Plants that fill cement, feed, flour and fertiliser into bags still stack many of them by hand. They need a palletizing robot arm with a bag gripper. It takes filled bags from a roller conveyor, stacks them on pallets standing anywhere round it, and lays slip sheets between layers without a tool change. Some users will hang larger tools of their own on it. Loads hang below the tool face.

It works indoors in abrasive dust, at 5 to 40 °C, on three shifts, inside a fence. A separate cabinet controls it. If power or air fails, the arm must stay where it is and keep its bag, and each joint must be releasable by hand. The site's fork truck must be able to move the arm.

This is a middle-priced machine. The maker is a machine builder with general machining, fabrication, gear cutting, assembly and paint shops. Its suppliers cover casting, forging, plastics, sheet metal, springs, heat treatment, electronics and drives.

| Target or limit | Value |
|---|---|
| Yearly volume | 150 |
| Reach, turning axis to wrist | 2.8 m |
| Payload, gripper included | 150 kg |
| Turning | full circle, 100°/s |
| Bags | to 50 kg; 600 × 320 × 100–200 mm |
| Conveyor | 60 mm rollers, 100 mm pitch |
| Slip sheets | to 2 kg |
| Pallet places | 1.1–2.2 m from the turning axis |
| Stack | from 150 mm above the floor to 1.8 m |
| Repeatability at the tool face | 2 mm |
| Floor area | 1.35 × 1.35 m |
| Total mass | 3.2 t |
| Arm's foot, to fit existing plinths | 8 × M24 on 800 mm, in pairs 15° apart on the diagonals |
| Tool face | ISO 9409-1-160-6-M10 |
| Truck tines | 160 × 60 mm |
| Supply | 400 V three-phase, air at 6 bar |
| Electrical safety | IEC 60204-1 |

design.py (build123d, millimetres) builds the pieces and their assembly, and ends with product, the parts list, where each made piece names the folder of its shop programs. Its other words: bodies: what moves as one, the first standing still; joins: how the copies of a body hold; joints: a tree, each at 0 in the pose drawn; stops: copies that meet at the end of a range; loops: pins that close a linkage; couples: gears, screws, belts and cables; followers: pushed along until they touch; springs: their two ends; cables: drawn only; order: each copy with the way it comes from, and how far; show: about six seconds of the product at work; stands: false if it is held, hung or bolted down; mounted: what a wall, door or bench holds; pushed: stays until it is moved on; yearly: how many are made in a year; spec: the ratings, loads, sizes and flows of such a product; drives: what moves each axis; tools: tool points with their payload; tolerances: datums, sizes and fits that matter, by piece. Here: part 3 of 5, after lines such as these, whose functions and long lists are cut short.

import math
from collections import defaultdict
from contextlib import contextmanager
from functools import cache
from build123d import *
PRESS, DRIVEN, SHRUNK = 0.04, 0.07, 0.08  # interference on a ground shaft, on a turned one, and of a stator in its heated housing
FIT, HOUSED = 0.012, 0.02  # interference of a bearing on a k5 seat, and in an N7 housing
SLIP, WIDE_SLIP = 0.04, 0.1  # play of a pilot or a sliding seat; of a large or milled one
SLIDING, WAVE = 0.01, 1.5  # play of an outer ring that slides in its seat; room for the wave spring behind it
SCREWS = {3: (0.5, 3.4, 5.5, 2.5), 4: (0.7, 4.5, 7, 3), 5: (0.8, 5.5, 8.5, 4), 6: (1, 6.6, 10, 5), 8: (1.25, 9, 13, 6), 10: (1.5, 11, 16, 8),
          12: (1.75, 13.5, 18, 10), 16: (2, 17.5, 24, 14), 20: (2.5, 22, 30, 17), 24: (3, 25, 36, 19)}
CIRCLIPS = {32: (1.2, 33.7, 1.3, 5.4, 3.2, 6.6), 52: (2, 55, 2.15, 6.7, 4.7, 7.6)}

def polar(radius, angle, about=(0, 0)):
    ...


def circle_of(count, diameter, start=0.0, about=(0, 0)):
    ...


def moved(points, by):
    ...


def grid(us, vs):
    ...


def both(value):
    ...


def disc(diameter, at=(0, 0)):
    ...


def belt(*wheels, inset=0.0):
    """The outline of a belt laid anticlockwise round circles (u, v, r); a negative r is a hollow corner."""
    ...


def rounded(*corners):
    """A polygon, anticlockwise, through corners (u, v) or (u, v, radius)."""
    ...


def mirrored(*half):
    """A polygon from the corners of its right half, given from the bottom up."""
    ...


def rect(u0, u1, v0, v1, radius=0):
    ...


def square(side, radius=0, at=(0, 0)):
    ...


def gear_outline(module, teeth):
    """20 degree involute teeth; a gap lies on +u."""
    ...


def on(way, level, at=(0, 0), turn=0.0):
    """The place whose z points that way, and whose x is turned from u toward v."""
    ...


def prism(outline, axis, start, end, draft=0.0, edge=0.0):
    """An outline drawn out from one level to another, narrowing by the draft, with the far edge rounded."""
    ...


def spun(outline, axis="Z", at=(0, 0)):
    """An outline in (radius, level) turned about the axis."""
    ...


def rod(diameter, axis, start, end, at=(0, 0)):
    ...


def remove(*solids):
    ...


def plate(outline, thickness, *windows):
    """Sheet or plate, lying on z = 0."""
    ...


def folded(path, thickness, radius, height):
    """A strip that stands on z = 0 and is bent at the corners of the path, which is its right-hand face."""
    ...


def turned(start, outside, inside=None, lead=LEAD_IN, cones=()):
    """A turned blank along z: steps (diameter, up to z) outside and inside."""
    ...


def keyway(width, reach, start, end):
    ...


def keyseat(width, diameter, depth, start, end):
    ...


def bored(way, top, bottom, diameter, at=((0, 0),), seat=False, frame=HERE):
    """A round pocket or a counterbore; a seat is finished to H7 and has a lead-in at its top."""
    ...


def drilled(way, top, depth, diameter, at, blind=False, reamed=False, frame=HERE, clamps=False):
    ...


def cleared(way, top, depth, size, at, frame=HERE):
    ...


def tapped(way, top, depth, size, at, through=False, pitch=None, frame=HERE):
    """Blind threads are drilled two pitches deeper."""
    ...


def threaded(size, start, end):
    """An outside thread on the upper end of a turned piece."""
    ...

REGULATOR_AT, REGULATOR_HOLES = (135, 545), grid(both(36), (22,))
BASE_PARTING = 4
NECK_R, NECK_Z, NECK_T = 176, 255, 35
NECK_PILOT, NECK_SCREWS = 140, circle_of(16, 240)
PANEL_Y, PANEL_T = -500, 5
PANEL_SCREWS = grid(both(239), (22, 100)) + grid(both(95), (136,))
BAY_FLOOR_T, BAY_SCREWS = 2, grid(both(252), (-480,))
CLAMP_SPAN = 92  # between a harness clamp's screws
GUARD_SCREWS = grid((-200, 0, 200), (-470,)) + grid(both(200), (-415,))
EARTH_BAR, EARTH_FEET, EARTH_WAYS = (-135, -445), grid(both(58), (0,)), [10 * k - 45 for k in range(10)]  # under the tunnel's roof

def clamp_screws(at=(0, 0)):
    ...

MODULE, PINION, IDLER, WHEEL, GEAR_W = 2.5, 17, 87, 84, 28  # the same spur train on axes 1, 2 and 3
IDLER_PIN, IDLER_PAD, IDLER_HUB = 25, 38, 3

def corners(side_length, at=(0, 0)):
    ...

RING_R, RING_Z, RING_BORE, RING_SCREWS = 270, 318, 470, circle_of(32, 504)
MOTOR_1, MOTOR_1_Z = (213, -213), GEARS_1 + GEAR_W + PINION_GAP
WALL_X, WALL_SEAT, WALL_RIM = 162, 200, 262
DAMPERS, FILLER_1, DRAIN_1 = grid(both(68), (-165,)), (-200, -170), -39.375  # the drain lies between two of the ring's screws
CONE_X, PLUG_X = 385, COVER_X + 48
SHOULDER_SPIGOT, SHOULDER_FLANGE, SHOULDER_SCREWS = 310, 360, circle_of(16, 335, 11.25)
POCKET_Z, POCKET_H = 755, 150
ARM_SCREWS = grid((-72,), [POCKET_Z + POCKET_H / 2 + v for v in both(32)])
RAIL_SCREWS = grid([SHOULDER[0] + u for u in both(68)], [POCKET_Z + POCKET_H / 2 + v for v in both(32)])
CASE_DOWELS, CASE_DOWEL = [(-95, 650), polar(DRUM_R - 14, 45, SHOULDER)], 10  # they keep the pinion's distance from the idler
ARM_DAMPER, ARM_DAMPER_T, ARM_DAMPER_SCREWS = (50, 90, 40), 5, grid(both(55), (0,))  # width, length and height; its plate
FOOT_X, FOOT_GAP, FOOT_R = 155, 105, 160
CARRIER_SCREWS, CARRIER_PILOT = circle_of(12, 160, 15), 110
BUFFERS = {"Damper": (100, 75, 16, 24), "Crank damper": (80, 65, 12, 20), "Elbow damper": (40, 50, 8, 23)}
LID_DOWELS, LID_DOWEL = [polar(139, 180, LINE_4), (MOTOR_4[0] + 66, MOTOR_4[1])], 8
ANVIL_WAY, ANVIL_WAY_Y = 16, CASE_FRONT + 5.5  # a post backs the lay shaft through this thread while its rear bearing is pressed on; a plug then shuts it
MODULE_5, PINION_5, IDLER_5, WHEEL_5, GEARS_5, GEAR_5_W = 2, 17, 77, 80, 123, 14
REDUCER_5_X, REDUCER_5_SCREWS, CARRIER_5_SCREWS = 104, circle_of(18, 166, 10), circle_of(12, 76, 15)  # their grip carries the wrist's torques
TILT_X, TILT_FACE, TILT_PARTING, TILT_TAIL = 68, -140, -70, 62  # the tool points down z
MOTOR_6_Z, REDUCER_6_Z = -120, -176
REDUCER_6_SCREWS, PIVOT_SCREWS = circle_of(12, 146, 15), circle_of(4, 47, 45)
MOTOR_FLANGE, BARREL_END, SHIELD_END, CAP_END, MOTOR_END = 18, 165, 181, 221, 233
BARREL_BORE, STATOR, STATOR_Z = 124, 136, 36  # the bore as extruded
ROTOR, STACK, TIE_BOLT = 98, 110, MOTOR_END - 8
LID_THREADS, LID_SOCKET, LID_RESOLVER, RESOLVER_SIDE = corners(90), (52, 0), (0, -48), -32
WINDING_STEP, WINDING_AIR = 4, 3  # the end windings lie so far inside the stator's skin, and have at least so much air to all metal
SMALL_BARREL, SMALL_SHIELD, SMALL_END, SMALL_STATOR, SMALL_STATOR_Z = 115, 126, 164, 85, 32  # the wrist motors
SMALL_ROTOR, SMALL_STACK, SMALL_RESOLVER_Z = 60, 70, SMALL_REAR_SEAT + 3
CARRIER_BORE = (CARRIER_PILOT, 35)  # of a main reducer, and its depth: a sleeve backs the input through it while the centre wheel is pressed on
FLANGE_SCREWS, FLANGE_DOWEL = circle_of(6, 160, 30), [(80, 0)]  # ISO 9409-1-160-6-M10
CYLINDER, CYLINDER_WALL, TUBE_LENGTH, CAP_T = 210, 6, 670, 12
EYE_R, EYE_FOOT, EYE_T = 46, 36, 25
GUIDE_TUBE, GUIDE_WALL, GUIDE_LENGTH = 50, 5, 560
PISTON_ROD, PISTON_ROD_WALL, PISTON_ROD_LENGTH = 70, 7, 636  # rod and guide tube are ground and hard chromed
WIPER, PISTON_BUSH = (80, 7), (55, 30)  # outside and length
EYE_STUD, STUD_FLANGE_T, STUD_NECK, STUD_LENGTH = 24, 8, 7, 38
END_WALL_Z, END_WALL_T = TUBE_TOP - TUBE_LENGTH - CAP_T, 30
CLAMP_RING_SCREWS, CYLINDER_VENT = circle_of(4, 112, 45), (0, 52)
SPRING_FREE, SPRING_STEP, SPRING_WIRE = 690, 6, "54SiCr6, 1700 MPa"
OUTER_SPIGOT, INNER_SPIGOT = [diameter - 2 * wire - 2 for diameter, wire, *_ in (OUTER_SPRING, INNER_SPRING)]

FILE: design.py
def make_end_wall():
    top = END_WALL_T + 2 * SPRING_STEP
    with BuildPart() as part:
        turned(0, [(CYLINDER, CAP_T), (CYLINDER - 2 * CYLINDER_WALL - 0.5, END_WALL_T), (OUTER_SPIGOT, top - SPRING_STEP), (INNER_SPIGOT, top)], [(94, 12), (80, 38), (74, top)])
        tapped("-Z", 0, 14, 6, CLAMP_RING_SCREWS)
        drilled("-Z", 0, top, 6, [CYLINDER_VENT])
    return part.part


def make_guide_ring():
    with BuildPart() as part:
        turned(0, [(93, 12), (80 - WIDE_SLIP, 37)], [(WIPER[0], WIPER[1]), (PISTON_ROD + 0.3, 37)])
    return part.part


def make_wiper():
    """As it sits, with its lip toward -z."""
    r, (outside, width) = PISTON_ROD / 2, WIPER
    with BuildPart() as part:
        add(spun(rounded((r, -3), (r + 1.2, -3), (r + 2.5, 0), (outside / 2, 0), (outside / 2, width), (r + 1.5, width), (r + 1, 1), (r, -1.5))))
    return part.part


def make_clamp_ring():
    with BuildPart() as part:
        plate(disc(128), 5, disc(WIPER[0] - 3), disc(6, CYLINDER_VENT), *[disc(SCREWS[6][1], p) for p in CLAMP_RING_SCREWS])
    return part.part


def make_piston():
    with BuildPart() as part:
        turned(-50, [(79, -20 - 2 * SPRING_STEP), (INNER_SPIGOT, -20 - SPRING_STEP), (OUTER_SPIGOT, -20), (192, 0)], [(PISTON_ROD + 0.3, -35), (52, -PISTON_BUSH[1]), (PISTON_BUSH[0], 0)])
    return part.part


def make_piston_bush():
    with BuildPart() as part:
        turned(-PISTON_BUSH[1], [(PISTON_BUSH[0] + DRIVEN, 0)], [(GUIDE_TUBE + 0.15, 0)], 0.5)
    return part.part


def make_rod_plug():
    """It is welded into the rod's end, in the groove that its chamfer leaves."""
    with BuildPart() as part:
        turned(0, [(PISTON_ROD - 2 * PISTON_ROD_WALL - 0.3, STUD_LENGTH)], lead=5)
        tapped("-Z", 0, STUD_LENGTH, EYE_STUD, [(0, 0)], through=True)
    return part.part


def make_eye_stud():
    """It carries the lower eye and is screwed into the rod with thread locker, so that no seam is made beside the wiper."""
    with BuildPart() as part:
        turned(-STUD_FLANGE_T, [(PISTON_ROD + 10, 0), (EYE_STUD - 4.5, STUD_NECK), (EYE_STUD, STUD_LENGTH)])
        threaded(EYE_STUD, STUD_NECK, STUD_LENGTH)
    return part.part


def make_spring_eye():
    """Its foot is toward -y. The shoulder, on the outer side, keeps it on its race one way, and the end washer the other."""
    with BuildPart() as part:
        plate(belt((0, 0, EYE_R), (-31, 2 - EYE_FOOT, 2), (31, 2 - EYE_FOOT, 2)), EYE_T, disc(56))
        bored("+Z", EYE_T, 1.5, 62 - HOUSED, seat=True)
    return part.part


# ================================================================ fork pockets, fan shroud, connector panel and guard
POCKET_W, POCKET_WALL, POCKET_DEPTH, POCKET_CORNER, POCKETS_Y = 240, 20, 70, 26, (-200, 205)
RAIL_T, RAIL_END, STRUT_T = 15, 420, 12
SHROUD, SHROUD_DEPTH, SHROUD_Z, SHROUD_H, SHROUD_T, LID_T = 180, 170, 538, 232, 2, 5
SHROUD_AT, SHROUD_SEAM = (MOTOR_1[0], MOTOR_1[1] - 6), 40
GROMMET, GROMMET_Z = 35, 690  # the motor's cables come in above it; their plug passes the hole
BLOWER_X, BLOWER_SCREWS = 184, grid(both(51), both(62))


def make_pocket_ring():
    with BuildPart() as part:
        with BuildSketch():
            RectangleRounded(POCKET_W, POCKET_H, POCKET_CORNER)
            RectangleRounded(POCKET_W - 2 * POCKET_WALL, POCKET_H - 2 * POCKET_WALL, POCKET_CORNER - POCKET_WALL, mode=Mode.SUBTRACT)
        extrude(amount=POCKET_DEPTH)
    return part.part


def make_pocket_rail():
    """Drawn about its middle line; the oval lets a key through to the strut's screws."""
    y = ARM_SCREWS[0][0]
    with BuildPart() as part:
        plate(rect(POCKETS_Y[0], RAIL_END, *both(POCKET_H / 2), 6), RAIL_T, belt((y, -30, 24), (y, 30, 24)), *[disc(SCREWS[16][1], p) for p in moved(RAIL_SCREWS, (0, -POCKET_Z - POCKET_H / 2))])
    return part.part


def make_pocket_strut():
    """The right-hand one as it stands, with its lower edge on z = 0; turned over, it is the left-hand one."""
    bend, slope = (WALL_RIM, -108), -30
    run = (CONE_X - WALL_RIM - STRUT_T * math.sin(math.radians(-slope))) / math.cos(math.radians(slope))
    with BuildPart() as part:
        folded([(WALL_RIM, -30), bend, polar(run, slope, bend)], STRUT_T, 20, POCKET_H)
        cleared("+X", WALL_RIM + STRUT_T, STRUT_T, 16, moved(ARM_SCREWS, (0, -POCKET_Z)))
    return part.part


def make_front_shroud():
    x, y = SHROUD / 2, SHROUD_DEPTH / 2
    with BuildPart() as part:
        folded([(x, SHROUD_SEAM), (x, y), (-x, y), (-x, SHROUD_SEAM)], SHROUD_T, 10, SHROUD_H)
    return part.part


def make_rear_shroud():
    x, y = SHROUD / 2, SHROUD_DEPTH / 2
    with BuildPart() as part:
        folded([(-x, SHROUD_SEAM), (-x, -y), (x, -y), (x, SHROUD_SEAM)], SHROUD_T, 10, SHROUD_H)
        drilled("+X", x, SHROUD_T, GROMMET, [(MOTOR_1[1] - SHROUD_AT[1], GROMMET_Z - SHROUD_Z)])
    return part.part


def make_shroud_lid():
    x = BLOWER_X - SHROUD_AT[0]
    with BuildPart() as part:
        plate(rect(*both(SHROUD / 2), *both(SHROUD_DEPTH / 2), 12), LID_T, rect(x - 36, x + 36, -26, 38, 4), *[disc(SCREWS[6][1], p) for p in moved(LID_THREADS, (0, 6))])
        tapped("+Z", LID_T, LID_T, 5, moved(BLOWER_SCREWS, (x, 6)), through=True)
    return part.part


SOCKETS, SOCKET_SCREWS = grid((-165, -20), (80,)), grid(both(51.5), both(16))
BOARD, BOARD_AT, BOARD_T = (130, 80), (128, 64), 1.6
BOARD_SCREWS, BUTTONS = grid(both(BOARD[0] / 2 - 5), both(BOARD[1] / 2 - 5)), grid([22 * k - 55 for k in range(6)], (0,))
SOCKET_PITCH = 18.6  # of the resolvers' and the brakes' sockets on the boards
BATTERY_AT, BATTERY_SCREWS = (-60, 34), grid(both(58), (0,))
AIR_INLET, G_QUARTER = (212, 40), 13.16
EARTH = (-200, 34)
GUARD_T = 8


def make_connector_panel():
    with BuildPart() as part:
        plate(rect(-248, 248, BASE_PARTING - BAY_FLOOR_T, 146, 4), PANEL_T, *[rect(x - 41, x + 41, z - 17.5, z + 17.5, 3) for x, z in SOCKETS],  # cut-outs for size 16B housings
              *[disc(SCREWS[6][1], p) for p in PANEL_SCREWS])
        tapped("+Z", PANEL_T, PANEL_T, 16, moved(BUTTONS, BOARD_AT), through=True, pitch=1)
        tapped("+Z", PANEL_T, PANEL_T, 4, [p for at in SOCKETS for p in moved(SOCKET_SCREWS, at)] + moved(BATTERY_SCREWS, BATTERY_AT), through=True)
        tapped("+Z", PANEL_T, PANEL_T, 3, moved(BOARD_SCREWS, BOARD_AT), through=True)
        tapped("+Z", PANEL_T, PANEL_T, 5, [EARTH], through=True)
        tapped("+Z", PANEL_T, PANEL_T, 16, [AIR_INLET], through=True, pitch=1.5)
    return part.part


def make_guard():
    with BuildPart() as part:
        plate(rounded((-265, -688, 45), (265, -688, 45), (265, -398, 12), (-265, -398, 12)), GUARD_T, *[rect(x - 60, x + 60, -660, -565, 26) for x in (-155, 0, 155)], *[disc(SCREWS[8][1], p) for p in GUARD_SCREWS])
    return part.part


def make_board():
    with BuildPart() as part:
        plate(rect(*both(BOARD[0] / 2), *both(BOARD[1] / 2), 2), BOARD_T, *[disc(3.2, p) for p in BOARD_SCREWS])
    return part.part


def make_brake_board():
    return make_board()


def make_measuring_board():
    return make_board()


# ================================================================ gripper: z = 0 is the tool flange's face
ADAPTER_H, GRIP_T, GRIP_X, GRIP_Y, GRIP_BOTTOM = 50, 15, 222, 345, -490
GRIP_TOP = -ADAPTER_H - GRIP_T
SHAFT_AT, SHAFT, BUSH, SWING_T, SWING_Y = (195, -110), 20, 23, 12, 348
SHAFT_END, BAR_WALL, FINGER_TIP = SWING_Y + SWING_T + 4, 3, 3
RAM_Z, RAM_X, RAM_Y = -255, 154, 400  # the finger cylinders' line, rear eye and middle
RAM_PIN, LONG_POST, SHORT_POST = 21, RAM_Y - 10 - GRIP_Y, RAM_Y - 10 - SWING_Y - SWING_T
BAR, BAR_Z, FINGER, FINGER_PITCH, FINGERS, FINGER_DROP, FINGER_REACH, FINGER_BEND = 30, -510, 14, 100, 7, 75, 165, 30
END_SCREWS = (-180, -60, 60, 180)
CLAMP_SCREWS, CLAMP_Z, PAD_SCREWS, PAD_T = grid(both(14), both(24)), -335, grid((0,), both(36)), 6
CUPS_Y, CUP_AT, BRACKET_T, BRACKET_W = 200, (290, -130), 6, 60
BRACKET_SCREWS = grid((195,), both(17))
VALVES_AT, JUNCTION_AT, EJECTORS_AT, UNIT_SCREWS = (-85, -270), (75, -270), grid(both(60), (270,)), grid(both(40), (0,))


def make_gripper_adapter():
    with BuildPart() as part:
        turned(-ADAPTER_H, [(186, 0), (100 - SLIP, 5)], [(84, 5)])
        cleared("+Z", 0, ADAPTER_H, 10, FLANGE_SCREWS)
        drilled("+Z", 0, 12, 10, FLANGE_DOWEL, blind=True, reamed=True)
    return part.part


def make_gripper_plate():
    holes = {10: FLANGE_SCREWS, 8: CLAMP_SCREWS + grid(END_SCREWS, both(GRIP_Y - GRIP_T / 2)), 6: [p for at in (VALVES_AT, JUNCTION_AT, *EJECTORS_AT) for p in moved(UNIT_SCREWS, at)]}
    with BuildPart() as part:
        plate(rect(*both(GRIP_X), *both(GRIP_Y + 6), 8), GRIP_T, *[rect(-140, 140, s * 125, s * 220, 30) for s in both(1)])
        for size, at in holes.items():
            cleared("+Z", GRIP_T, GRIP_T, size, at)
        tapped("+Z", GRIP_T, GRIP_T, 8, [(s * x, v * CUPS_Y + y) for x, y in BRACKET_SCREWS for s, v in corners(2)], through=True)
    return part.part


def make_gripper_end():
    """Drawn as seen from outside."""
    outline = mirrored((0, -445), (112, -445, 30), (126, GRIP_BOTTOM, 5), (178, GRIP_BOTTOM, 8), (184, -175, 30), (GRIP_X, -145, 20), (GRIP_X, GRIP_TOP))
    with BuildPart() as part:
        plate(outline, GRIP_T, rect(-145, 132, -385, -95, 22))
        drilled("+Z", GRIP_T, GRIP_T, BUSH, grid(both(SHAFT_AT[0]), SHAFT_AT[1:]), reamed=True)
        tapped("+Z", GRIP_T, GRIP_T, 10, [(RAM_X, RAM_Z)], through=True)
        tapped("+Y", GRIP_TOP, 20, 8, grid(END_SCREWS, (GRIP_T / 2,)))
    return part.part


def make_swing_shaft():
    with BuildPart() as part:
        add(rod(SHAFT, "Z", *both(SHAFT_END)))
        drilled("+X", SHAFT / 2, SHAFT, 6, grid((0,), both(SWING_Y + SWING_T / 2)), reamed=True)
    return part.part


def make_swing_arm():
    """It hangs from its shaft, at the origin."""
    with BuildPart() as part:
        plate(belt((0, 0, 24), (0, BAR_Z - SHAFT_AT[1], 20)), SWING_T)
        drilled("+Z", SWING_T, SWING_T, SHAFT + 0.03, [(0, 0)], reamed=True)
        drilled("+X", 25, 50, 6, [(0, SWING_T / 2)], reamed=True)
        tapped("+Z", SWING_T, SWING_T, 10, [(0, RAM_Z - SHAFT_AT[1])], through=True)
    return part.part


def make_ram_post(height):
    """It carries a cylinder's eye; a screw through it draws its wide foot onto the plate."""
    with BuildPart() as part:
        turned(0, [(34, height - 3), (21, height), (16, height + RAM_PIN)], lead=0.5)
        drilled("+Z", height + RAM_PIN, height + RAM_PIN, 10.5, [(0, 0)])
    return part.part


def make_long_post():
    return make_ram_post(LONG_POST)


def make_short_post():
    return make_ram_post(SHORT_POST)


def make_finger_bar():
    with BuildPart() as part:
        with BuildSketch():
            RectangleRounded(BAR, BAR, BAR_WALL + 1)
            RectangleRounded(BAR - 2 * BAR_WALL, BAR - 2 * BAR_WALL, 1, mode=Mode.SUBTRACT)
        extrude(amount=SWING_Y, both=True)
    return part.part


def make_finger():
    with BuildPart() as part:
        with BuildLine(Plane.XZ):
            FilletPolyline((0, 0), (0, -FINGER_DROP), (-FINGER_REACH, -FINGER_DROP), radius=FINGER_BEND)
        with BuildSketch():
            Circle(FINGER / 2)
        sweep()
        chamfer(part.faces().filter_by(GeomType.PLANE).edges(), FINGER_TIP)
    return part.part


def make_clamp_pad():
    with BuildPart() as part:
        plate(rect(-120, 120, -250, 250, 30), PAD_T, *[disc(24, p) for p in FLANGE_SCREWS], *[disc(SCREWS[8][1], p) for p in PAD_SCREWS])
    return part.part


def make_cup_bracket():
    """It stands on its edge: y is the gripper's z."""
    with BuildPart() as part:
        folded([(CUP_AT[0], CUP_AT[1] - 30), (CUP_AT[0], BRACKET_T - ADAPTER_H), (170, BRACKET_T - ADAPTER_H)], BRACKET_T, 10, BRACKET_W)
        cleared("+Y", BRACKET_T - ADAPTER_H, BRACKET_T, 8, moved(BRACKET_SCREWS, (0, BRACKET_W / 2)))
        tapped("+X", CUP_AT[0], BRACKET_T, G_QUARTER, [(CUP_AT[1], BRACKET_W / 2)], through=True, pitch=1.337)  # G1/4
    return part.part


# ================================================================ bought parts, drawn simply to their sizes
def hexagon(across):
    return rounded(*circle_of(6, across / math.cos(math.radians(30))))


def make_spun(start, outside, inside=None, lead=0.5):
    with BuildPart() as part:
        turned(start, outside, inside, lead)
    return part.part


def make_cap_screw(size, length):
    _, _, head, key = SCREWS[size]
    with BuildPart() as part:
        turned(-length, [(size, 0), (head, size)], lead=size / 12)
        remove(prism(hexagon(key), "Z", 0.45 * size, size))
    return part.part


def make_button_screw(size, length):
    with BuildPart() as part:
        turned(-length, [(size, 0)], lead=0.6)
        add(spun(rounded((0, -1), (size / 2, -1), (size / 2, 0), (0.875 * size, 0), (0.875 * size, 0.3 * size, 0.2 * size), (0.45 * size, 0.55 * size), (0, 0.55 * size))))
        remove(prism(hexagon(0.625 * size), "Z", 0.2 * size, size))
    return part.part


def make_hexagon_bolt(length):
    with BuildPart() as part:
        turned(-length, [(24, 1)], lead=0.6)
        add(prism(hexagon(36), "Z", 0, 15) & spun(rounded((0, 0), (22, 0), (22, 12.6), (17.8, 15), (0, 15))))
    return part.part


def make_screw_plug(size, length, head):
    with BuildPart() as part:
        turned(-length, [(size, 0), (head, 4)] if head else [(size, 0)], lead=0.6)
        remove(prism(hexagon(size / 2), "Z", -length / 2, 4))
    return part.part


def make_shoulder_screw(shoulder, length, size, thread):
    head = round(1.5 * shoulder - 0.6)
    with BuildPart() as part:
        turned(-thread, [(size, 0), (shoulder - SLIP, length), (head, length + 0.66 * shoulder)], lead=0.3)
        remove(prism(hexagon(shoulder / 2), "Z", length + 0.2 * shoulder, length + shoulder))
    return part.part


def make_dowel(size, length):
    return make_spun(0, [(size, length)], lead=size / 10)


def make_diamond_pin(size, length, shank, oversize=0.0):
    """Its head bears on two lands only, so it is free along x."""
    with BuildPart() as part:
        turned(0, [(size + oversize, shank), (size, length)] if oversize else [(size, length)], lead=size / 10)
        remove(prism(disc(2 * size).cut(mirrored((0, -0.68 * size), (0.4 * size, 0), (0, 0.68 * size))).face(), "Z", shank, length))
    return part.part


def make_arm_damper_plate():
    width, length, _ = ARM_DAMPER
    with BuildPart() as part:
        add(prism(rect(*both(length / 2 + 18), *both(width / 2), 4), "Z", 0, ARM_DAMPER_T))
        cleared("+Z", ARM_DAMPER_T, ARM_DAMPER_T, 6, ARM_DAMPER_SCREWS)
    return part.part


def make_arm_damper_rubber():
    width, length, height = ARM_DAMPER
    with BuildPart() as part:
        add(prism(rect(*both(length / 2), *both(width / 2), 6), "Z", ARM_DAMPER_T, height, edge=3))
    return part.part


def make_damper_plate(diameter, height, size, stud):
    return make_spun(-stud, [(size, 0), (diameter - 1, 3)])


def make_damper_rubber(diameter, height, size, stud):
    return make_spun(3, [(diameter, height)], lead=diameter / 12)


def make_circlip(bore):
    """As it sits in its groove."""
    thickness, groove, _, lug, width, gap = CIRCLIPS[bore]
    r = groove / 2
    with BuildPart() as part:
        with BuildSketch():
            Circle(r)
            add(disc(groove - 1.6 * width, (0, -0.2 * width)), mode=Mode.SUBTRACT)
            add(rect(*both(gap / 2 + 5), -r, lug - r) & disc(groove))
            add(rect(*both(gap / 2), -r - 1, 0), mode=Mode.SUBTRACT)
            add([disc(2.5, (u, lug - r - 2.2)) for u in both(gap / 2 + 2.5)], mode=Mode.SUBTRACT)
        extrude(amount=thickness)
    return part.part


def make_wave_spring(outside, bore, thickness):
    """As it sits, pressed down to its room."""
    pitch, rise = 0.3 * outside, WAVE - thickness
    crests = [(pitch * k, rise * (k % 2)) for k in range(-2, 3)]
    with BuildPart() as part:
        add(prism(rounded(*crests, *[(x, z + thickness) for x, z in crests[::-1]]), "Y", *both(outside)))
        add(prism(disc(outside).cut(disc(bore)).face(), "Z", 0, WAVE), mode=Mode.INTERSECT)
    return part.part


GREASE_NIPPLE_D = 6  # thread, major diameter
GREASE_NIPPLE_DEEP = 5.5  # length of the thread
GREASE_NIPPLE_AF = 7  # hexagon, across flats
GREASE_NIPPLE_BODY = 3  # height of the hexagon
GREASE_NIPPLE_ANGLE = 0  # the head's lean from the thread's axis
GREASE_NIPPLE_Z = 3  # height at which the head's axis leaves the thread's
GREASE_NIPPLE_OUT = 0  # along the head's axis to its foot
GREASE_NIPPLE_HEAD = 6.5  # diameter of the head's bead, which the coupler grips


def make_grease_nipple_nipple():
    lean = math.radians(GREASE_NIPPLE_ANGLE)
    along = (math.sin(lean), 0, math.cos(lean))
    with BuildPart() as nipple:
        Cylinder(GREASE_NIPPLE_D / 2, GREASE_NIPPLE_DEEP, align=(Align.CENTER, Align.CENTER, Align.MAX))
        chamfer(nipple.edges().group_by(Axis.Z)[0], 0.6)
        with BuildSketch():
            RegularPolygon(GREASE_NIPPLE_AF / 2, 6, major_radius=False, rotation=30)  # a flat faces +x
        extrude(amount=GREASE_NIPPLE_BODY)
        with BuildSketch(Plane(origin=(0, 0, GREASE_NIPPLE_Z), x_dir=(along[2], 0, -along[0]), z_dir=(0, -1, 0))):  # half the head
            f = GREASE_NIPPLE_OUT
            Polygon((0, 0), (3, 0), (3, f), (2.45, f + 1.4), (2.45, f + 2.8), (GREASE_NIPPLE_HEAD / 2, f + 3.8), (GREASE_NIPPLE_HEAD / 2, f + 4.9), (1.6, f + 7.5), (0, f + 7.5), align=None)
        revolve(axis=Axis((0, 0, GREASE_NIPPLE_Z), along))
        with Locations(Plane(origin=(0, 0, GREASE_NIPPLE_Z), x_dir=(along[2], 0, -along[0]), z_dir=along).offset(GREASE_NIPPLE_OUT + 7.5)):
            Cylinder(1, 1, mode=Mode.SUBTRACT)
            with Locations((0, 0, -0.9)):
                Sphere(0.9)  # the ball that closes it
        with Locations((0, 0, -GREASE_NIPPLE_DEEP)):
            Cylinder(1.25, GREASE_NIPPLE_DEEP + GREASE_NIPPLE_Z, align=(Align.CENTER, Align.CENTER, Align.MIN), mode=Mode.SUBTRACT)
    return nipple.part


def make_breather():
    with BuildPart() as part:
        turned(-8, [(10, 1), (15, 14)], [(4, 8), (0, 14)], 0.6)
        add(prism(hexagon(17).cut(disc(4)).face(), "Z", 0, 5))
    return part.part


def make_harness_clamp(depth):
    """A lined saddle; the harness runs along y."""
    with BuildPart() as part:
        add(prism(rect(*both(CLAMP_SPAN / 2 + 8), -10, 10, 4), "Z", 0, 3))
        add(prism(mirrored((38, 0), (38, depth + 5, 12)), "Y", -10, 10))
        remove(prism(mirrored((33, -1), (33, depth, 7)), "Y", -11, 11))
        cleared("+Z", 3, 3, 6, clamp_screws())
    return part.part


def make_hose_bush():
    """z = 0 is the forearm's back."""
    with BuildPart() as part:
        add(spun(rounded((15, -38, 2), (21.3, -38), (20.7, 0), (27, 0), (27, 6, 2), (21, 10, 2), (20, 26, 2), (15, 26, 2))))
    return part.part


def make_brake_button():  # drawn with its plunger as one
    with BuildPart() as part:
        turned(-20, [(14, -12), (16, 0), (18, 2.5), (12, 4)], lead=0.5)
    return part.part


def make_battery_pack():
    with BuildPart() as part:
        add(prism(rect(-52, 52, -15, 15, 4), "Z", 0, 30, edge=3))
        add(prism(rect(-64, 64, -8, 8, 3), "Z", 0, 4))
        cleared("+Z", 4, 4, 4, BATTERY_SCREWS)
    return part.part


def make_key(width, height, length):
    with BuildPart() as part:
        add(prism(belt((0, (width - length) / 2, width / 2), (0, (length - width) / 2, width / 2)), "X", 0, height))
    return part.part


def make_standoff(size, length, stud):
    with BuildPart() as part:
        add(prism(hexagon(SCREWS[size][2]), "Z", 0, length))
        add(rod(size, "Z", -stud, 0))
        remove(rod(size, "Z", length - 2.5 * size, length))
    return part.part


def make_inner_ring(bore, outside, width):
    """With its balls or rollers, as a band."""
    section = outside - bore
    return make_spun(0, [(bore + 0.3 * section, 0.2 * width), (bore + 0.8 * section, 0.8 * width), (bore + 0.3 * section, width)], [(bore, width)], 0.6)


def make_outer_ring(bore, outside, width):
    land, race = bore + 0.7 * (outside - bore), bore + 0.8 * (outside - bore) + 0.06
    return make_spun(0, [(outside, width)], [(land, 0.2 * width - 0.03), (race, 0.8 * width + 0.03), (land, width)], 0.6)


def raceway(bore, outside, width, z):
    return outside / 2 - (outside - bore) / 2 * (0.3 - 0.25 * z / width)


def make_taper_cup(bore, outside, width):
    end = 0.8 * width
    with BuildPart() as part:
        add(spun(rounded((raceway(bore, outside, width, 0), 0), (outside / 2, 0, 1.5), (outside / 2, end), (raceway(bore, outside, width, end), end))))
    return part.part


def make_taper_cone(bore, outside, width):
    rib, rollers = (bore + outside) / 4, [(raceway(bore, outside, width, z) - 0.04, z) for z in (0.1 * width, 0.82 * width)]
    with BuildPart() as part:
        add(spun(rounded((bore / 2, 0.1 * width), *rollers, (rib, 0.88 * width), (rib, width), (bore / 2, width, 2))))
        add(spun(rect(rollers[0][0] - 4, rollers[0][0] - 2, -2.5, 0.2 * width)))  # the cage stands out behind the cup
    return part.part


def make_eye_ball():
    with BuildPart() as part:
        Sphere(26.5)
        Cylinder(30, 28, mode=Mode.INTERSECT)
        remove(spun(rounded((0, -15), (21.6, -15), (20, -13.4), (20, 13.4), (21.6, 15), (0, 15))))
    return part.part


def make_eye_race():
    with BuildPart() as part:
        turned(-11, [(62, 11)], lead=0.6)
        Sphere(26.53, mode=Mode.SUBTRACT)
    return part.part


def make_shaft_seal(bore, outside, width):
    back = 0.25 * width
    with BuildPart() as part:
        add(spun(rounded((bore / 2 + 1, 0), (outside / 2 - 0.6, 0), (outside / 2, 0.6), (outside / 2, width - 0.6), (outside / 2 - 0.6, width), (outside / 2 - back, width), (outside / 2 - back, back),
                         (bore / 2 + back + 1, back), (bore / 2 + back, 0.8 * width), (bore / 2, 0.8 * width), (bore / 2, 0.55 * width))))
    return part.part


def make_stator(outside, bore, length, heads, pin, pin_z):
    winding = outside - 2 * WINDING_STEP
    with BuildPart() as part:
        turned(-heads, [(winding, 0), (outside, length), (winding, length + heads)], [(bore + 6, 0), (bore, length), (bore + 6, length + heads)], 0.3)
        remove(rod(pin, "X", outside / 2 - 4.5, outside / 2, (0, pin_z)))
    return part.part


def make_brake_body(outside, length, disc_size, bore, screws, size, seat):
    with BuildPart() as part:
        turned(0, [(outside, length)], [(bore + 13, 4), (disc_size + 1, 11), (bore + 13, length)])
        cleared("+Z", length, length, size, screws)
        bored("+Z", length, seat, SCREWS[size][2] + 1, screws)
    return part.part


def make_brake_hub(disc_size, bore, key, depth):
    with BuildPart() as part:
        turned(1, [(bore + 12, 4.1), (disc_size, 10.9), (bore + 12, 26)], [(bore, 26)], 0.3)
        keyway(key, bore / 2 + depth, 1, 26)
    return part.part


# cycloidal reducers with their own main bearings: z = 0 is the carrier's output face
def make_reducer_case(start, steps, carrier, band, screws, size):
    with BuildPart() as part:
        turned(start, steps, [(carrier + 1, band[1] - 0.1), (band[0] + 0.1, band[2] + 0.1), (carrier + 1, steps[-1][1])], 0.8)
        cleared("+Z", steps[-1][1], steps[-1][1] - start, size, screws)
    return part.part


AXIS_1_BAND, SHOULDER_BAND, WRIST_BAND, FLANGE_BAND = (400, 45, 85), (262, 20, 85), (126, 23, 45), (116, 10, 46)


DRAIN_PORT = Rot(0, 0, DRAIN_1) * on("+X", RING_R - 2, (0, RING_Z - NECK_Z - 13))


def make_axis_1_case():
    with BuildPart() as part:
        add(make_reducer_case(RING_Z - NECK_Z - 26, [(2 * RING_R - 4, RING_Z - NECK_Z), (RING_BORE - WIDE_SLIP, 95)], 350, AXIS_1_BAND, RING_SCREWS, 12))
        remove(DRAIN_PORT * rod(10, "Z", 0, -12), DRAIN_PORT * rod(8, "Z", 0, -72))
    return part.part


def make_shoulder_case():
    return make_reducer_case(10, [(SHOULDER_SPIGOT - WIDE_SLIP, WALL_SEAT - FOOT_X), (SHOULDER_FLANGE, 70), (300, 95)], 220, SHOULDER_BAND, SHOULDER_SCREWS, 12)


def make_axis_5_case():
    return make_reducer_case(18, [(150 - SLIP, REDUCER_5_X - TILT_X), (180, 46), (150, 50)], 104, WRIST_BAND, REDUCER_5_SCREWS, 6)


def make_axis_6_case():
    return make_reducer_case(5, [(128, 24), (162, TILT_FACE - REDUCER_6_Z), (132 - SLIP, 48)], 104, FLANGE_BAND, REDUCER_6_SCREWS, 6)


def carrier_steps(diameter, band, length):
    return [(diameter, band[1]), (band[0], band[2]), (diameter, length)]


def make_axis_1_carrier():
    with BuildPart() as part:
        turned(-10, [(NECK_PILOT - SLIP, 0), *carrier_steps(350, AXIS_1_BAND, 100)], [CARRIER_BORE, (120.2, 54.9), (150.2, 80.1), (120.2, 100)])
        remove(*[rod(16, "Z", 0, 30, p) for p in NECK_SCREWS])
    return part.part


def make_shoulder_carrier():
    with BuildPart() as part:
        turned(0, carrier_steps(220, SHOULDER_BAND, 100), [CARRIER_BORE, (120.2, 54.9), (128.2, 80.1), (120.2, 100)])
        cleared("+Z", 100, 100, 16, CARRIER_SCREWS)
        bored("+Z", 100, 55, 26, CARRIER_SCREWS)
    return part.part

def make_axis_5_carrier():
    with BuildPart() as part:
        turned(-4, [(40 - SLIP, 0), *carrier_steps(104, WRIST_BAND, 52)], [(0, 14), (46.2, 21.9), (54.2, 34.1), (46.2, 52)])
        cleared("+Z", 52, 52, 10, CARRIER_5_SCREWS)
        bored("+Z", 52, 36, 17, CARRIER_5_SCREWS)
    return part.part


def make_axis_6_carrier():
    with BuildPart() as part:
        turned(0, carrier_steps(104, FLANGE_BAND, 48), [(0, 12), (50.2, 19.9), (58.2, 32.1), (50.2, 48)])
        remove(*[rod(8, "Z", 0, 18, p) for p in CARRIER_5_SCREWS])
    return part.part


def make_main_input(cam, shoulder):
    with BuildPart() as part:
        turned(37, [(120, 55), (cam, 80), (120, shoulder), (110 + PRESS, shoulder + GEAR_W)], [(94, shoulder + GEAR_W)])
        keyseat(12, 110, 5, shoulder + 1, shoulder + GEAR_W - 1)
    return part.part


def make_axis_5_input():
    shoulder = GEARS_5 - TILT_X
    with BuildPart() as part:
        turned(15, [(46, 22), (54, 34), (46, shoulder), (40 + PRESS, shoulder + GEAR_5_W)], lead=0.5)
        keyseat(6, 40, 3.5, shoulder + 1, shoulder + GEAR_5_W - 1)
    return part.part


def make_axis_6_input():
    """Splined to take the motor's pinion."""
    with BuildPart() as part:
        turned(13, [(50, 20), (58, 32), (50, 36)], lead=0.5)
        remove(prism(gear_outline(MODULE_5, PINION_5), "Z", 17, 36))
    return part.part


# round connectors: the socket's thread into its wall, the coupling thread, the socket's height, the plug's diameter and its end above the wall
M23, M17, M12 = (25, 23, 14, 27, 52), (20, 17, 13, 22, 46), (16, 12, 13, 15, 44)


def make_motor_socket(size, coupling, proud, *_):
    bore = coupling - 4
    with BuildPart() as part:
        turned(-9, [(size, 0), (size + 3.5, 3), (coupling, proud)], [(0, -7), (bore, proud)], 0.5)
        add(prism(rect(bore / 2 - 1.5, bore / 2 + 0.5, -1, 1), "Z", -8, proud - 5.5))  # key
    return part.part


def make_motor_plug(_, coupling, proud, diameter, end):
    return make_spun(4, [(diameter, 22), (diameter - 2, end - 8), (diameter - 4, end)], [(coupling, proud), (coupling - 4, end)])


def make_grommet():
    with BuildPart() as part:
        add(spun(rounded((14, -SHROUD_T - 2.2, 0.4), (21, -SHROUD_T - 2.2, 0.8), (21, -SHROUD_T, 0.8), (GROMMET / 2, -SHROUD_T), (GROMMET / 2, 0), (21, 0, 0.8), (21, 2.2, 0.8), (14, 2.2, 0.4))))
    return part.part


def make_earth_lug():
    with BuildPart() as part:
        add([rod(9.5, "Z", 0, 1), prism(rect(0, 9, -2.4, 2.4), "Z", 0, 1), rod(5.6, "X", 7.5, 21.8, (0, 2.85))])
        remove(rod(5.3, "Z", 0, 1), rod(3.6, "X", 9, 22, (0, 2.85)))
    return part.part


def make_earth_bar():
    """It stands on z = 0. The wires come in along z, and their clamping screws face +y."""
    with BuildPart() as part:
        add(prism(rect(-52, 52, -6, 6), "Z", 4, 20))
        add([prism(square(16, 2, p), "Z", 0, 6) for p in EARTH_FEET])
        add([rod(7, "Y", 6, 10, (x, 13)) for x in EARTH_WAYS])
        remove(*[rod(5.5, "Z", 7, 20, (x, 0)) for x in EARTH_WAYS], *[prism(rect(x - 0.5, x + 0.5, 9, 17), "Y", 8.5, 10) for x in EARTH_WAYS])
        cleared("+Z", 6, 6, 6, EARTH_FEET)
    return part.part


PLUG_SCREWS = grid(both(52.5), (0,))


def plug_insert(inset):
    """One corner is cut off, as a key."""
    x, y = 39 - inset, 16 - inset
    return rounded((-x, -y, 2), (x, -y, 2), (x, y - 7), (x - 7, y), (-x, y, 2))


def make_floor_socket():
    with BuildPart() as part:
        add(prism(rect(-57, 57, -22.5, 22.5, 5), "Z", 0, 4))
        add(prism(rect(-46, 46, -21.5, 21.5, 5), "Z", 4, 28))
        add(prism(rect(-39, 39, -17, 17, 2), "Z", -14, 0))
        add([prism(rect(s * 45, s * 58, -8, 8, 3), "Z", 16, 28) for s in both(1)])
        remove(prism(plug_insert(-0.2), "Z", 12, 28), *[rod(5, "Z", 16, 28, p) for p in PLUG_SCREWS])
        cleared("+Z", 4, 4, 4, SOCKET_SCREWS)
    return part.part


def make_floor_plug():
    with BuildPart() as part:
        add(prism(rect(-46.5, 46.5, -22.5, 22.5, 8), "Z", 28, 96, 3, 10))
        add([prism(rect(-58, 58, -8, 8, 3), "Z", 28, 34), prism(plug_insert(0), "Z", 13, 28)])
        add(prism(hexagon(36), "Z", 90, 106))
        add(prism(disc(34), "Z", 106, 118, edge=4))
        cleared("+Z", 34, 6, 5, PLUG_SCREWS)
    return part.part


def make_air_fitting():
    with BuildPart() as part:
        turned(-12, [(16, 0), (18, 26)], [(10, 26)], 0.6)
        add(prism(hexagon(22).cut(disc(10)).face(), "Z", 0, 8))
    return part.part


def make_regulator():
    """On the wall y = 0, with its knob up, its bowl down and its gauge toward -y."""
    at = (0, -42)
    with BuildPart() as part:
        add(prism(rect(-45, 45, 8, 36, 4), "Y", 0, -3))
        add(prism(rect(-25, 25, -68, -2, 6), "Z", -30, 30))
        add(spun(rounded((0, -140), (8, -140), (8, -128), (22, -122, 8), (25, -30), (27, -30), (27, 38), (20, 44), (23, 50), (22, 100, 6), (0, 100)), "Z", at))
        add(prism(disc(42, (0, -8)), "Y", -66, -92, edge=3))
        add(rod(22, "X", -48, 48, (at[1], 0)))
        cleared("-Y", -3, 3, 6, REGULATOR_HOLES)
    return part.part


def make_blower():
    """Its outlet stands on z = 0, and its motor points along x."""
    hub = (0, 100)
    with BuildPart() as part:
        add([prism(disc(190, hub), "X", 0, x, edge=14) for x in both(42)])
        add(prism(rect(-43, 43, -38, 38, 4), "Z", 0, 40))
        add([prism(rect(s * 41, s * 59, -71, 71, 5), "Z", 0, 3) for s in both(1)])
        add(spun(rounded((0, 40), (56, 40), (56, 52, 2), (50, 54), (50, 100, 4), (0, 100)), "X", hub))
        add(prism(rect(-46, 46, 56, 144, 18), "X", 96, 140, edge=8))
        remove(rod(110, "X", -44, -20, hub), prism(rect(-36, 36, -32, 32, 4), "Z", 0, 60), rod(150, "X", -34, 34, hub))
        cleared("+Z", 3, 3, 5, BLOWER_SCREWS)
    return part.part


def make_hose_clip():
    with BuildPart() as part:
        add(prism(rect(-18, 18, -12, 44, 4), "Z", 0, 5))
        add(prism(rect(-18, 18, 0, 62, 12).cut(disc(26, (0, 40))).face(), "Y", 16, 44))
        cleared("+Z", 5, 5, 8, [(0, 0)])
    return part.part


RAM, RAM_BODY, RAM_STROKE, RAM_EYE = 75, 221, 100, 32  # ISO 15552, 63 x 100; z = 0 is the rear eye


def ram_eye(z):
    return prism(disc(36, (0, z)).cut(disc(16.05, (0, z))).face(), "Y", -9.8, 9.8)


def make_finger_cylinder():
    front = RAM_EYE + RAM_BODY
    with BuildPart() as part:
        add([prism(square(RAM, 8), "Z", z, z + 36) for z in (RAM_EYE, front - 36)])
        add(prism(square(RAM - 4, 12), "Z", RAM_EYE + 36, front - 36))
        add([ram_eye(0), prism(rect(-15, 15, -9.8, 9.8), "Z", 9, RAM_EYE), rod(45, "Z", front, front + 27)])
        remove(rod(63, "Z", RAM_EYE + 36, front - 36), rod(20.2, "Z", front - 37, front + 27))
        remove(*[rod(16.7, "X", RAM / 2 - 12, RAM / 2, (0, z)) for z in (RAM_EYE + 18, front - 18)])
    return part.part


def make_finger_cylinder_rod():
    eye, piston = RAM_X + SHAFT_AT[0], RAM_EYE + 36
    with BuildPart() as part:
        add([rod(62.8, "Z", piston, piston + RAM_BODY - 72 - RAM_STROKE), rod(20, "Z", piston, eye - 64), prism(hexagon(22), "Z", eye - 64, eye - 24)])
        add([prism(rect(-11, 11, -9.8, 9.8), "Z", eye - 25, eye - 9), ram_eye(eye)])
    return part.part


CLAMP_STROKE, GUIDES = 200, grid((0,), both(40))


def make_clamp_cylinder():
    with BuildPart() as part:
        add(prism(rect(-24, 24, -56, 56, 5), "Z", GRIP_TOP, CLAMP_Z + 15))
        remove(rod(32, "Z", GRIP_TOP - 18, CLAMP_Z + 33), rod(16.2, "Z", CLAMP_Z + 34, CLAMP_Z), *[rod(20.1, "Z", GRIP_TOP - 10, CLAMP_Z, p) for p in GUIDES])
        remove(*[rod(8, "Z", GRIP_TOP, GRIP_TOP - 18, p) for p in CLAMP_SCREWS])
    return part.part


def make_clamp_yoke():
    with BuildPart() as part:
        add(prism(rect(-22, 22, -55, 55, 5), "Z", CLAMP_Z, CLAMP_Z + 14))
        add([rod(16, "Z", CLAMP_Z, GRIP_TOP - 18), rod(31.8, "Z", GRIP_TOP - 18, CLAMP_Z + 33 + CLAMP_STROKE), *[rod(20, "Z", CLAMP_Z, GRIP_TOP - 12, p) for p in GUIDES]])
        remove(*[rod(8, "Z", CLAMP_Z, CLAMP_Z + 16, p) for p in PAD_SCREWS])
    return part.part


def make_unit(length, width, height, stations=0):
    """A valve island, ejector or junction box that hangs from z = 0."""
    with BuildPart() as part:
        add(prism(rect(*both(length / 2), *both(width / 2), 4), "Z", 0, -height, edge=2))
        add([prism(rect(x - 11, x + 11, *both(width / 2 + 6), 2), "Z", -height, -height - 42, edge=1.5) for x in [26 * k - 13 * (stations - 1) for k in range(stations)]] or [rod(20, "Z", -height, -height - 16)])
        remove(*[rod(6, "Z", 0, -14, p) for p in UNIT_SCREWS])
    return part.part


def make_cup_fitting():
    with BuildPart() as part:
        add([prism(hexagon(17), "Z", 0, -6), rod(G_QUARTER, "Z", 0, 9.5), rod(12, "Z", -6, -15)])
        remove(rod(6, "Z", -15, 10))
    return part.part


def make_suction_cup():
    line = [(9.2, -6), (9.2, -15), (27.6, -24.6), (27.6, -26.7), (16.4, -36.2), (30, -49)]
    with BuildPart() as part:
        add(spun(Face(Wire.make_polygon(line + [(r - 3.2, z) for r, z in line[::-1]]))))
    return part.part


# ================================================================ the list of pieces
ORANGE, BLUE, DARK, GREY, STEEL = "#d9702e paint", "#4f93d6 paint", "#34373b paint", "#b4b0a4 paint", "steel"
IRON, MILD, ALLOY, CASE_STEEL, STAINLESS, ALUMINIUM = "ductile iron", "mild steel S235", "alloy steel 42CrMo4", "case-hardening steel 16MnCr5", "stainless steel 304", "aluminium 6061-T6"
PIECES = {}


def made(material, finish, *names):
    PIECES.update({name: {"folder": name.lower().replace(" ", "_"), "material": material, "finish": finish} for name in names})


def bought(what, material, finish, grams, **more):
    PIECES.update({name: {"bought": what, "material": material, "finish": finish, "grams": mass, **more} for name, mass in grams.items()})


def thread(male, size, start, end, at=((0, 0),), pitch=None):
    return [{"male": male, "d": size, "pitch": pitch or SCREWS[size][0], "from": [*p, start], "to": [*p, end]} for p in at]


made(MILD, BLUE, "Floor plate", "Pedestal shell", "Rear shell", "Pedestal rib", "Top plate")
made(IRON, ORANGE, "Base", "Turning plate", "Right wall", "Left wall", "Right gear housing", "Left gear housing", "Lower arm", "Crank", "Parallel rod", "Elbow housing",
     "Forearm", "Extension", "Wrist fork", "Tilt housing")
made("cast iron", ORANGE, "Counterweight")
made("aluminium A356", ORANGE, "Gear lid")
made("ABS", "#d9702e plastic", "Rear cover")
made(ALUMINIUM, ORANGE, "Motor flange", "Motor barrel", "Motor shield", "Motor cap", "Motor lid", "Axis 1 motor lid", "Right wrist cover", "Left wrist cover")
made(ALUMINIUM, "aluminium", "Wrist motor housing", "Wrist motor shield", "Wrist motor cap", "Gripper adapter", "Gripper plate", "Gripper end", "Clamp pad")
made("aluminium 5052-H32", "aluminium", "Cup bracket")
made(CASE_STEEL, STEEL, "Motor shaft", "Axis 4 motor shaft", "Wrist motor shaft", "Idler", "Centre wheel", "Lay shaft", "Lay wheel", "Axis 4 wheel", "Wrist idler", "Wrist wheel", "Cable tube", "Seal ring")
made(ALLOY, STEEL, "Spindle", "Pivot stub", "Crank hub", "Hollow pivot", "Case bush", "Lid bush")
made(ALLOY, ORANGE, "Rod pin", "Pin sleeve", "Elbow stub", "Spring pin")
made("structural steel S355", ORANGE, "Stop pin", "Stop seat", "Arm stop")
made(ALLOY, "blackened steel", "Tool flange", "Long post", "Short post")
made(MILD, ORANGE, "Cylinder tube", "Cylinder cap", "End wall", "Spring eye", "Eye stud", "End washer")
made(MILD, STEEL, "Piston", "Rod plug")
made("structural steel S355", "chrome", "Guide tube", "Piston rod")
made(MILD, DARK, "Stop block", "Clamp ring", "Pocket ring", "Pocket rail", "Pocket strut")
made(MILD, GREY, "Guard", "Connector panel", "Bay floor")
made(MILD, "zinc steel", "Bearing cap", "Plug bracket")
made("PA12", "black plastic", "Cable guide")
made("acetal (POM)", "black plastic", "Guide ring", "Rod collar")
made("spring steel", "blackened steel", "Outer spring", "Inner spring")
made(STAINLESS, "stainless steel", "Front shroud", "Rear shroud", "Shroud lid", "Swing shaft", "Swing arm", "Finger bar", "Finger")
made("FR4", "green", "Brake board", "Measuring board")
PIECES["Rod plug"]["threads"], PIECES["Eye stud"]["threads"] = thread(False, EYE_STUD, 0, STUD_LENGTH), thread(True, EYE_STUD, STUD_NECK, STUD_LENGTH)

BEARINGS = {"6003": ("ball", 17, 35, 10, 39), "6201": ("ball", 12, 32, 10, 37), "6204": ("ball", 20, 47, 14, 110), "6205": ("ball", 25, 52, 15, 130), "6305": ("ball", 25, 62, 17, 230),
            "6908": ("ball", 40, 62, 12, 110), "6910": ("ball", 50, 72, 12, 130), "6012": ("ball", 60, 95, 18, 420), "6016": ("ball", 80, 125, 22, 850), "61840": ("ball", 200, 250, 24, 2700),
            "3205": ("double row ball", 25, 52, 20.6, 180), "BS2-2210": ("sealed spherical roller", 50, 90, 28, 700),
            "30214": ("taper roller", 70, 125, 26.25, 1250), "32920": ("taper roller", 100, 140, 25, 1150), "32928": ("taper roller", 140, 190, 32, 2550)}
for number, (kind, *sizes, mass) in BEARINGS.items():
    # all but the taper rollers have C3 clearance, for their tight seats; those that run outside the oil are sealed and greased for life
    share, series = (0.27, "ISO 355") if "taper" in kind else (0.4, number + "-2RS" * (number in ("6003", "6205", "6908", "6910", "6012", "6016", "61840")) + " C3")
    bought(f"{kind} bearing {series}, {' x '.join(map(str, sizes))}", "bearing steel 100Cr6", "ground steel",
           {f"Bearing {number} inner ring": round((1 - share) * mass), f"Bearing {number} outer ring": round(share * mass)})
bought("spherical plain bearing GE40 UK-2RS, sealed, PTFE lined, 40 x 62 x 28", "bearing steel 100Cr6", "blackened steel", {"Eye ball": 170, "Eye race": 150})
bought("wrapped plain bush ISO 3547, 50 x 55 x 30, PTFE lined, runs dry", "bronze", "bronze", {"Piston bush": 100})
bought("rod wiper seal 70 x 80 x 7/10, nbr", "rubber NBR", "black rubber", {"Wiper": 14})
SEALS = {40: (55, 7, 12), 50: (68, 8, 22), 90: (110, 12, 60), 120: (150, 12, 110), 160: (190, 15, 190)}
for bore, (outside, width, mass) in SEALS.items():
    bought(f"rotary shaft seal {bore} x {outside} x {width}, type A, nbr", "rubber NBR", "black rubber", {f"Shaft seal {bore}": mass})
KEYS = {5: (5, 16), 6: (6, 20), 8: (7, 18), 12: (8, 25)}
for width, (height, length) in KEYS.items():
    bought(f"parallel key DIN6885 A {width} x {height} x {length}", "steel C45", STEEL, {f"Key {width}": round(width * height * length / 135)})
bought("parallel key DIN6885 A 6 x 6 x 12", "steel C45", STEEL, {"Short key": 3})
bought("peelable shim ring 70 x 80 x 1", "steel DC01", STEEL, {"Elbow shim": 9})
bought("peelable shim ring 100 x 120 x 1", "steel DC01", STEEL, {"Spindle shim": 27})
bought("sealing disc for taper roller bearing 30214", "steel DC01", "zinc steel", {"Sealing disc": 60})
bought("grease nipple M6, DIN 71412 A, straight", "zinc steel", "zinc steel", {"Grease nipple": 3.1}, threads=thread(True, 6, 0, -5.5))
for name, bore, mass in (("Circlip", 52, 8.8), ("Wrist circlip", 32, 2.3)):
    bought(f"bore circlip DIN 472 {bore} x {CIRCLIPS[bore][0]}, groove {CIRCLIPS[bore][1]} x {CIRCLIPS[bore][2]}", "spring steel", "blackened steel", {name: mass})
WAVE_SPRINGS = {"Wave spring": (51, 42, 0.5), "Wrist wave spring": (34, 28, 0.4)}
for name, (outside, bore, thickness) in WAVE_SPRINGS.items():
    bought(f"wave spring for a ball bearing, {outside} x {bore} x {thickness}, 3.5 high when free", "spring steel", "blackened steel", {name: round((outside ** 2 - bore ** 2) * thickness / 160, 1)})

# the main motors give 26 N m at 16 A and 70 N m at 45 A, the wrist motors 6 N m at 5 A and 15 N m at 13 A
MAIN_MOTOR, WRIST_MOTOR = f"frameless servo motor {STATOR} x {STACK}, bore 56, three phases, 400 V, 26 N m, with thermistor", f"frameless servo motor {SMALL_STATOR} x {SMALL_STACK}, bore 36, three phases, 400 V, 6 N m, with thermistor"
bought(MAIN_MOTOR, "electrical steel and copper", "copper", {"Stator": 6150})
bought(MAIN_MOTOR, "steel and NdFeB", "nickel", {"Rotor": 4250})
bought(WRIST_MOTOR, "electrical steel and copper", "copper", {"Wrist stator": 1560})
bought(WRIST_MOTOR, "steel and NdFeB", "nickel", {"Wrist rotor": 960})
bought("spring-applied servo brake 32 N m, 24 V 24 W, bore 20, 104 x 34", "steel", "zinc steel", {"Brake body": 1650, "Brake hub": 230})
bought("spring-applied servo brake 8 N m, 24 V 14 W, bore 14, 76 x 30", "steel", "zinc steel", {"Wrist brake body": 720, "Wrist brake hub": 110})
bought("frameless resolver size 21, 7 V 10 kHz", "steel and copper", "copper", {"Resolver stator": 120, "Resolver rotor": 65})
bought("frameless resolver size 15, 7 V 10 kHz", "steel and copper", "copper", {"Wrist resolver stator": 38, "Wrist resolver rotor": 22})
for name, what, (size, coupling, proud, *_), masses in (("Motor", "M23 servo power {}, keyed, 4 + 4 poles, 630 V 30 A", M23, (35, 70)), ("Wrist motor", "M17 servo power {}, keyed, 4 + 4 poles, 630 V 14 A", M17, (20, 42)),
                                                      ("Resolver", "M12 signal {}, keyed, screened, 8 poles, 30 V 2 A", M12, (12, 22))):
    bought(what.format("socket"), "brass", "nickel", {f"{name} socket": masses[0]}, threads=thread(True, size, 0, -9, pitch=1.5) + thread(True, coupling, 3, proud, pitch=1))
    bought(what.format("plug with cord grip"), "brass", "nickel", {f"{name} plug": masses[1]}, threads=thread(False, coupling, 4, proud, pitch=1))
for name, size, pitch, mass in (("Blind plug", 25, 1.5, 6), ("Small blind plug", 16, 1.5, 3), ("Jack plug", 12, 1.75, 2)):
    bought(f"blind plug M{size} x {pitch}", "PA6", "black plastic", {name: mass}, threads=thread(True, size, 0, -9, pitch=pitch))
bought("sealed push button for a panel, M16 x 1, momentary, 24 V 3 A", "stainless steel", "stainless steel", {"Brake button": 14}, threads=thread(True, 16, 0, -12, pitch=1))
bought("lithium battery pack 7.2 V 7 Ah, not rechargeable, with fuse, lead and plug", "ABS", "black plastic", {"Battery pack": 130})
HARNESS_CLAMPS = {"Harness clamp": 34, "Deep harness clamp": 64}
for name, depth in HARNESS_CLAMPS.items():
    bought(f"rubber-lined saddle clamp for a bundle 66 x {depth}", "PA6", "black plastic", {name: depth // 2 + 5})
bought("rubber cable sleeve for a 42 mm hole, bore 30", "rubber", "black rubber", {"Hose bush": 55})
bought("rubber grommet for a 35 mm hole, 35 x 28, 2 mm panel", "rubber", "black rubber", {"Grommet": 5}, flexible=True)
bought("crimp ring terminal M5, 4-6 mm2", "copper, tinned", "tin", {"Earth lug": 2})
bought("serrated lock washer DIN 6798 A 5.3", "spring steel", "zinc steel", {"Earth washer": 0.4})
bought("protective earth bar with ten screw terminals for 0.75 to 16 mm2, 76 A", "brass", "nickel", {"Earth bar": 170})
bought("hardened diamond locating pin 20 x 50", "bearing steel 100Cr6", "ground steel", {"Diamond pin": 104})
# beside a round dowel or a spigot: size, length, shank, and the shank's p6 oversize where its hole is H7
DIAMOND_PINS = {"Case diamond pin": (CASE_DOWEL, 28, 14), "Lid diamond pin": (LID_DOWEL, 24, 13, 0.02), "Flange diamond pin": (10, 20, 11, 0.02)}
for name, (size, length, *_) in DIAMOND_PINS.items():
    bought(f"hardened diamond locating pin {size} x {length}", "bearing steel 100Cr6", "ground steel", {name: round(size ** 2 * length / 190)})

RATIO_1, SHOULDER_RATIO, RATIO_5, RATIO_6 = 37, 43, 31, 81
bought(f"hollow cycloidal reducer {RATIO_1}:1 with main bearings, 4900 N m, 34 kN m tilting", "alloy steel", ORANGE, {"Axis 1 case": 48000, "Axis 1 carrier": 74000, "Axis 1 input": 4000})
PIECES["Axis 1 carrier"]["threads"] = thread(False, 16, 0, 30, NECK_SCREWS)
PIECES["Axis 1 case"]["threads"] = [{"male": False, "d": 10, "pitch": 1, "from": list(DRAIN_PORT.position), "to": list((DRAIN_PORT * Pos(0, 0, -12)).position)}]
bought(f"cycloidal reducer {SHOULDER_RATIO}:1 with main bearings, 4400 N m, 11000 N m peak", "alloy steel", STEEL, {"Shoulder case": 22000, "Shoulder carrier": 28000, "Shoulder input": 3100})
bought(f"cycloidal reducer {RATIO_5}:1 with main bearings, 780 N m", "alloy steel", STEEL, {"Axis 5 case": 2000, "Axis 5 carrier": 3300, "Axis 5 input": 700})
bought(f"cycloidal reducer {RATIO_6}:1 with main bearings, 410 N m", "alloy steel", DARK, {"Axis 6 case": 1700, "Axis 6 carrier": 3000, "Axis 6 input": 270})
PIECES["Axis 6 carrier"]["threads"] = thread(False, 8, 0, 18, CARRIER_5_SCREWS)

SHOULDER_SCREWS_BOUGHT = {"Idler pin": (IDLER_PIN, 30, 20, 27), "Wrist idler pin": (12, 16, 10, 16), "Stop pivot": (25, 55, 20, 27)}
for name, (shoulder, length, size, reach) in SHOULDER_SCREWS_BOUGHT.items():
    bought(f"shoulder screw {shoulder} x {length}, M{size}, ISO 7379, 12.9", "alloy steel 12.9", "blackened steel", {name: round(shoulder ** 2 * (length + 2 * shoulder) / 170)}, threads=thread(True, size, 0, -reach))
STANDOFFS = {"Shroud standoff": (6, SHROUD_Z + SHROUD_H - MOTOR_1_Z - MOTOR_END, 6), "Short standoff": (3, 25, 4), "Long standoff": (3, 30, 7)}
for name, (size, length, stud) in STANDOFFS.items():
    bought(f"hexagon standoff M{size} x {length}, male and female", "steel", "zinc steel", {name: round(size ** 2 * length / 55)}, threads=thread(True, size, 0, -stud) + thread(False, size, length, length - 2.5 * size))
bought(f"socket head tie bolt M6 x {TIE_BOLT}, 8.8", "steel 8.8", "blackened steel", {"Tie bolt": 52}, threads=thread(True, 6, 25 - TIE_BOLT, -TIE_BOLT))
bought("magnetic screw plug DIN 908 M20 x 1.5", "steel", ORANGE, {"Oil plug": 45}, threads=thread(True, 20, 0, -14, pitch=1.5))
bought("flat sealing ring DIN 7603 20 x 24 x 1.5", "copper", "copper", {"Sealing ring": 2})
bought("screw plug DIN 906 M10 x 1", "steel", "zinc steel", {"Blanking plug": 4}, threads=thread(True, 10, 0, -8, pitch=1))
bought("screw plug DIN 906 M16 x 1.5", "steel", "zinc steel", {"Lay shaft plug": 13}, threads=thread(True, ANVIL_WAY, 0, -10, pitch=1.5))
bought("screw plug DIN 906 M20 x 1.5", "steel", "zinc steel", {"Level plug": 20}, threads=thread(True, 20, 0, -10, pitch=1.5))
bought("breather M10 x 1 with a sintered filter", "brass", ORANGE, {"Breather": 18}, threads=thread(True, 10, 0, -8, pitch=1))
for name, (diameter, height, size, stud) in BUFFERS.items():
    hard = name != "Elbow damper"
    what = f"rubber buffer {diameter} x {height} with stud M{size}" + ", polyurethane 95 Shore A" * hard
    bought(what, "zinc steel", "zinc steel", {f"{name} plate": round((3 * diameter ** 2 + stud * size ** 2) / 162)}, threads=thread(True, size, 0, -stud))
    bought(what, "polyurethane rubber" if hard else "rubber NR", "black rubber", {f"{name} rubber": round(diameter ** 2 * height / 1200)})
BLOCK_NAME = "rubber buffer {} x {} x {}, polyurethane 95 Shore A, bonded to its foot".format(*ARM_DAMPER)
bought(BLOCK_NAME, "zinc steel", "zinc steel", {"Arm damper plate": 245})
bought(BLOCK_NAME, "polyurethane rubber", "black rubber", {"Arm damper rubber": 190})
bought("heavy-duty socket size 16B in a panel housing, keyed, screw locking, 500 V 45 A", "aluminium", "#9a9c98 paint", {"Floor socket": 260}, threads=thread(False, 5, 28, 16, PLUG_SCREWS))
bought("heavy-duty plug size 16B in a hood with cable gland, keyed, screw locking, 500 V 45 A", "aluminium", "#9a9c98 paint", {"Floor plug": 380})
bought("floor anchor M24 with hexagon head, drawn down to the floor's face", "steel 8.8", "blackened steel", {"Anchor bolt": 260})
bought("push-in bulkhead fitting M16 x 1.5 for 12 mm hose", "brass", "nickel", {"Air fitting": 45}, threads=thread(True, 16, 0, -12, pitch=1.5))
bought("air filter regulator G1/2 with gauge and bracket, 10 bar", "aluminium", "#77776f paint", {"Regulator": 900})
bought("centrifugal blower with its motor, 230 V 120 W", "aluminium", DARK, {"Blower": 4200})
bought("hose clamp for a 26 mm bundle", "PA6", "black plastic", {"Hose clip": 45})
RAM_NAME = f"ISO air cylinder 63 x {RAM_STROKE} with rear eye and rod eye, 1870 N at 6 bar"
bought(RAM_NAME, "aluminium", "anodised aluminium", {"Finger cylinder": 1900})
bought(RAM_NAME, "chromed steel C45", "chrome", {"Finger cylinder rod": 950})
CLAMP_NAME = f"guided air cylinder 32 x {CLAMP_STROKE}, 480 N at 6 bar"
bought(CLAMP_NAME, "aluminium", "anodised aluminium", {"Clamp cylinder": 2700}, threads=thread(False, 8, GRIP_TOP, GRIP_TOP - 18, CLAMP_SCREWS))
bought(CLAMP_NAME, "chromed steel C45", "chrome", {"Clamp yoke": 2100}, threads=thread(False, 8, CLAMP_Z, CLAMP_Z + 16, PAD_SCREWS))
for name, what, finish, mass in (("Valve island", "valve island, four bistable solenoid valves 5/2 behind a non-return valve, G1/4, 24 V 2 W each", "aluminium", 1100), ("Junction box", "junction box, eight M12 ports, 24 V", GREY, 450),
                                 ("Ejector", "vacuum ejector with vacuum switch, 24 V", "black plastic", 280)):
    bought(what, "aluminium", finish, {name: mass}, threads=thread(False, 6, 0, -14, UNIT_SCREWS))
CUP_NAME = "bellows suction cup 60 mm, 1.5 folds, silicone, G1/4 male, 95 N"
bought(CUP_NAME, "brass", "nickel", {"Cup fitting": 25}, threads=thread(True, G_QUARTER, 0, 9.5, pitch=1.337))
bought(CUP_NAME, "silicone rubber", "grey rubber", {"Suction cup": 19})
bought("flanged plain bush 20 x 23 x 17", "sintered bronze", "bronze", {"Swing bush": 22})
PIECES.update({"Hexagon bolt": {"bought": "ISO4017 M24x130", "finish": "zinc steel"},
               "Washer": {"bought": "ISO7089 M24", "finish": "zinc steel"}, "Cover washer": {"bought": "ISO7089 M8", "finish": "zinc steel"},
               "Post washer": {"bought": "ISO7089 M10", "finish": "zinc steel"}, "Guard screw": {"bought": "ISO7380 M8x20", "finish": "zinc steel"}})


# ================================================================ putting it together
# The faces of gear cases, reducers, motor flanges and spindle are closed with liquid sealant
# A shaft seal is drawn as it sits, without the oversize of its rubber skin and lip
PLACES, BODIES, JOINS, STEPS = defaultdict(list), defaultdict(list), [], [[]]
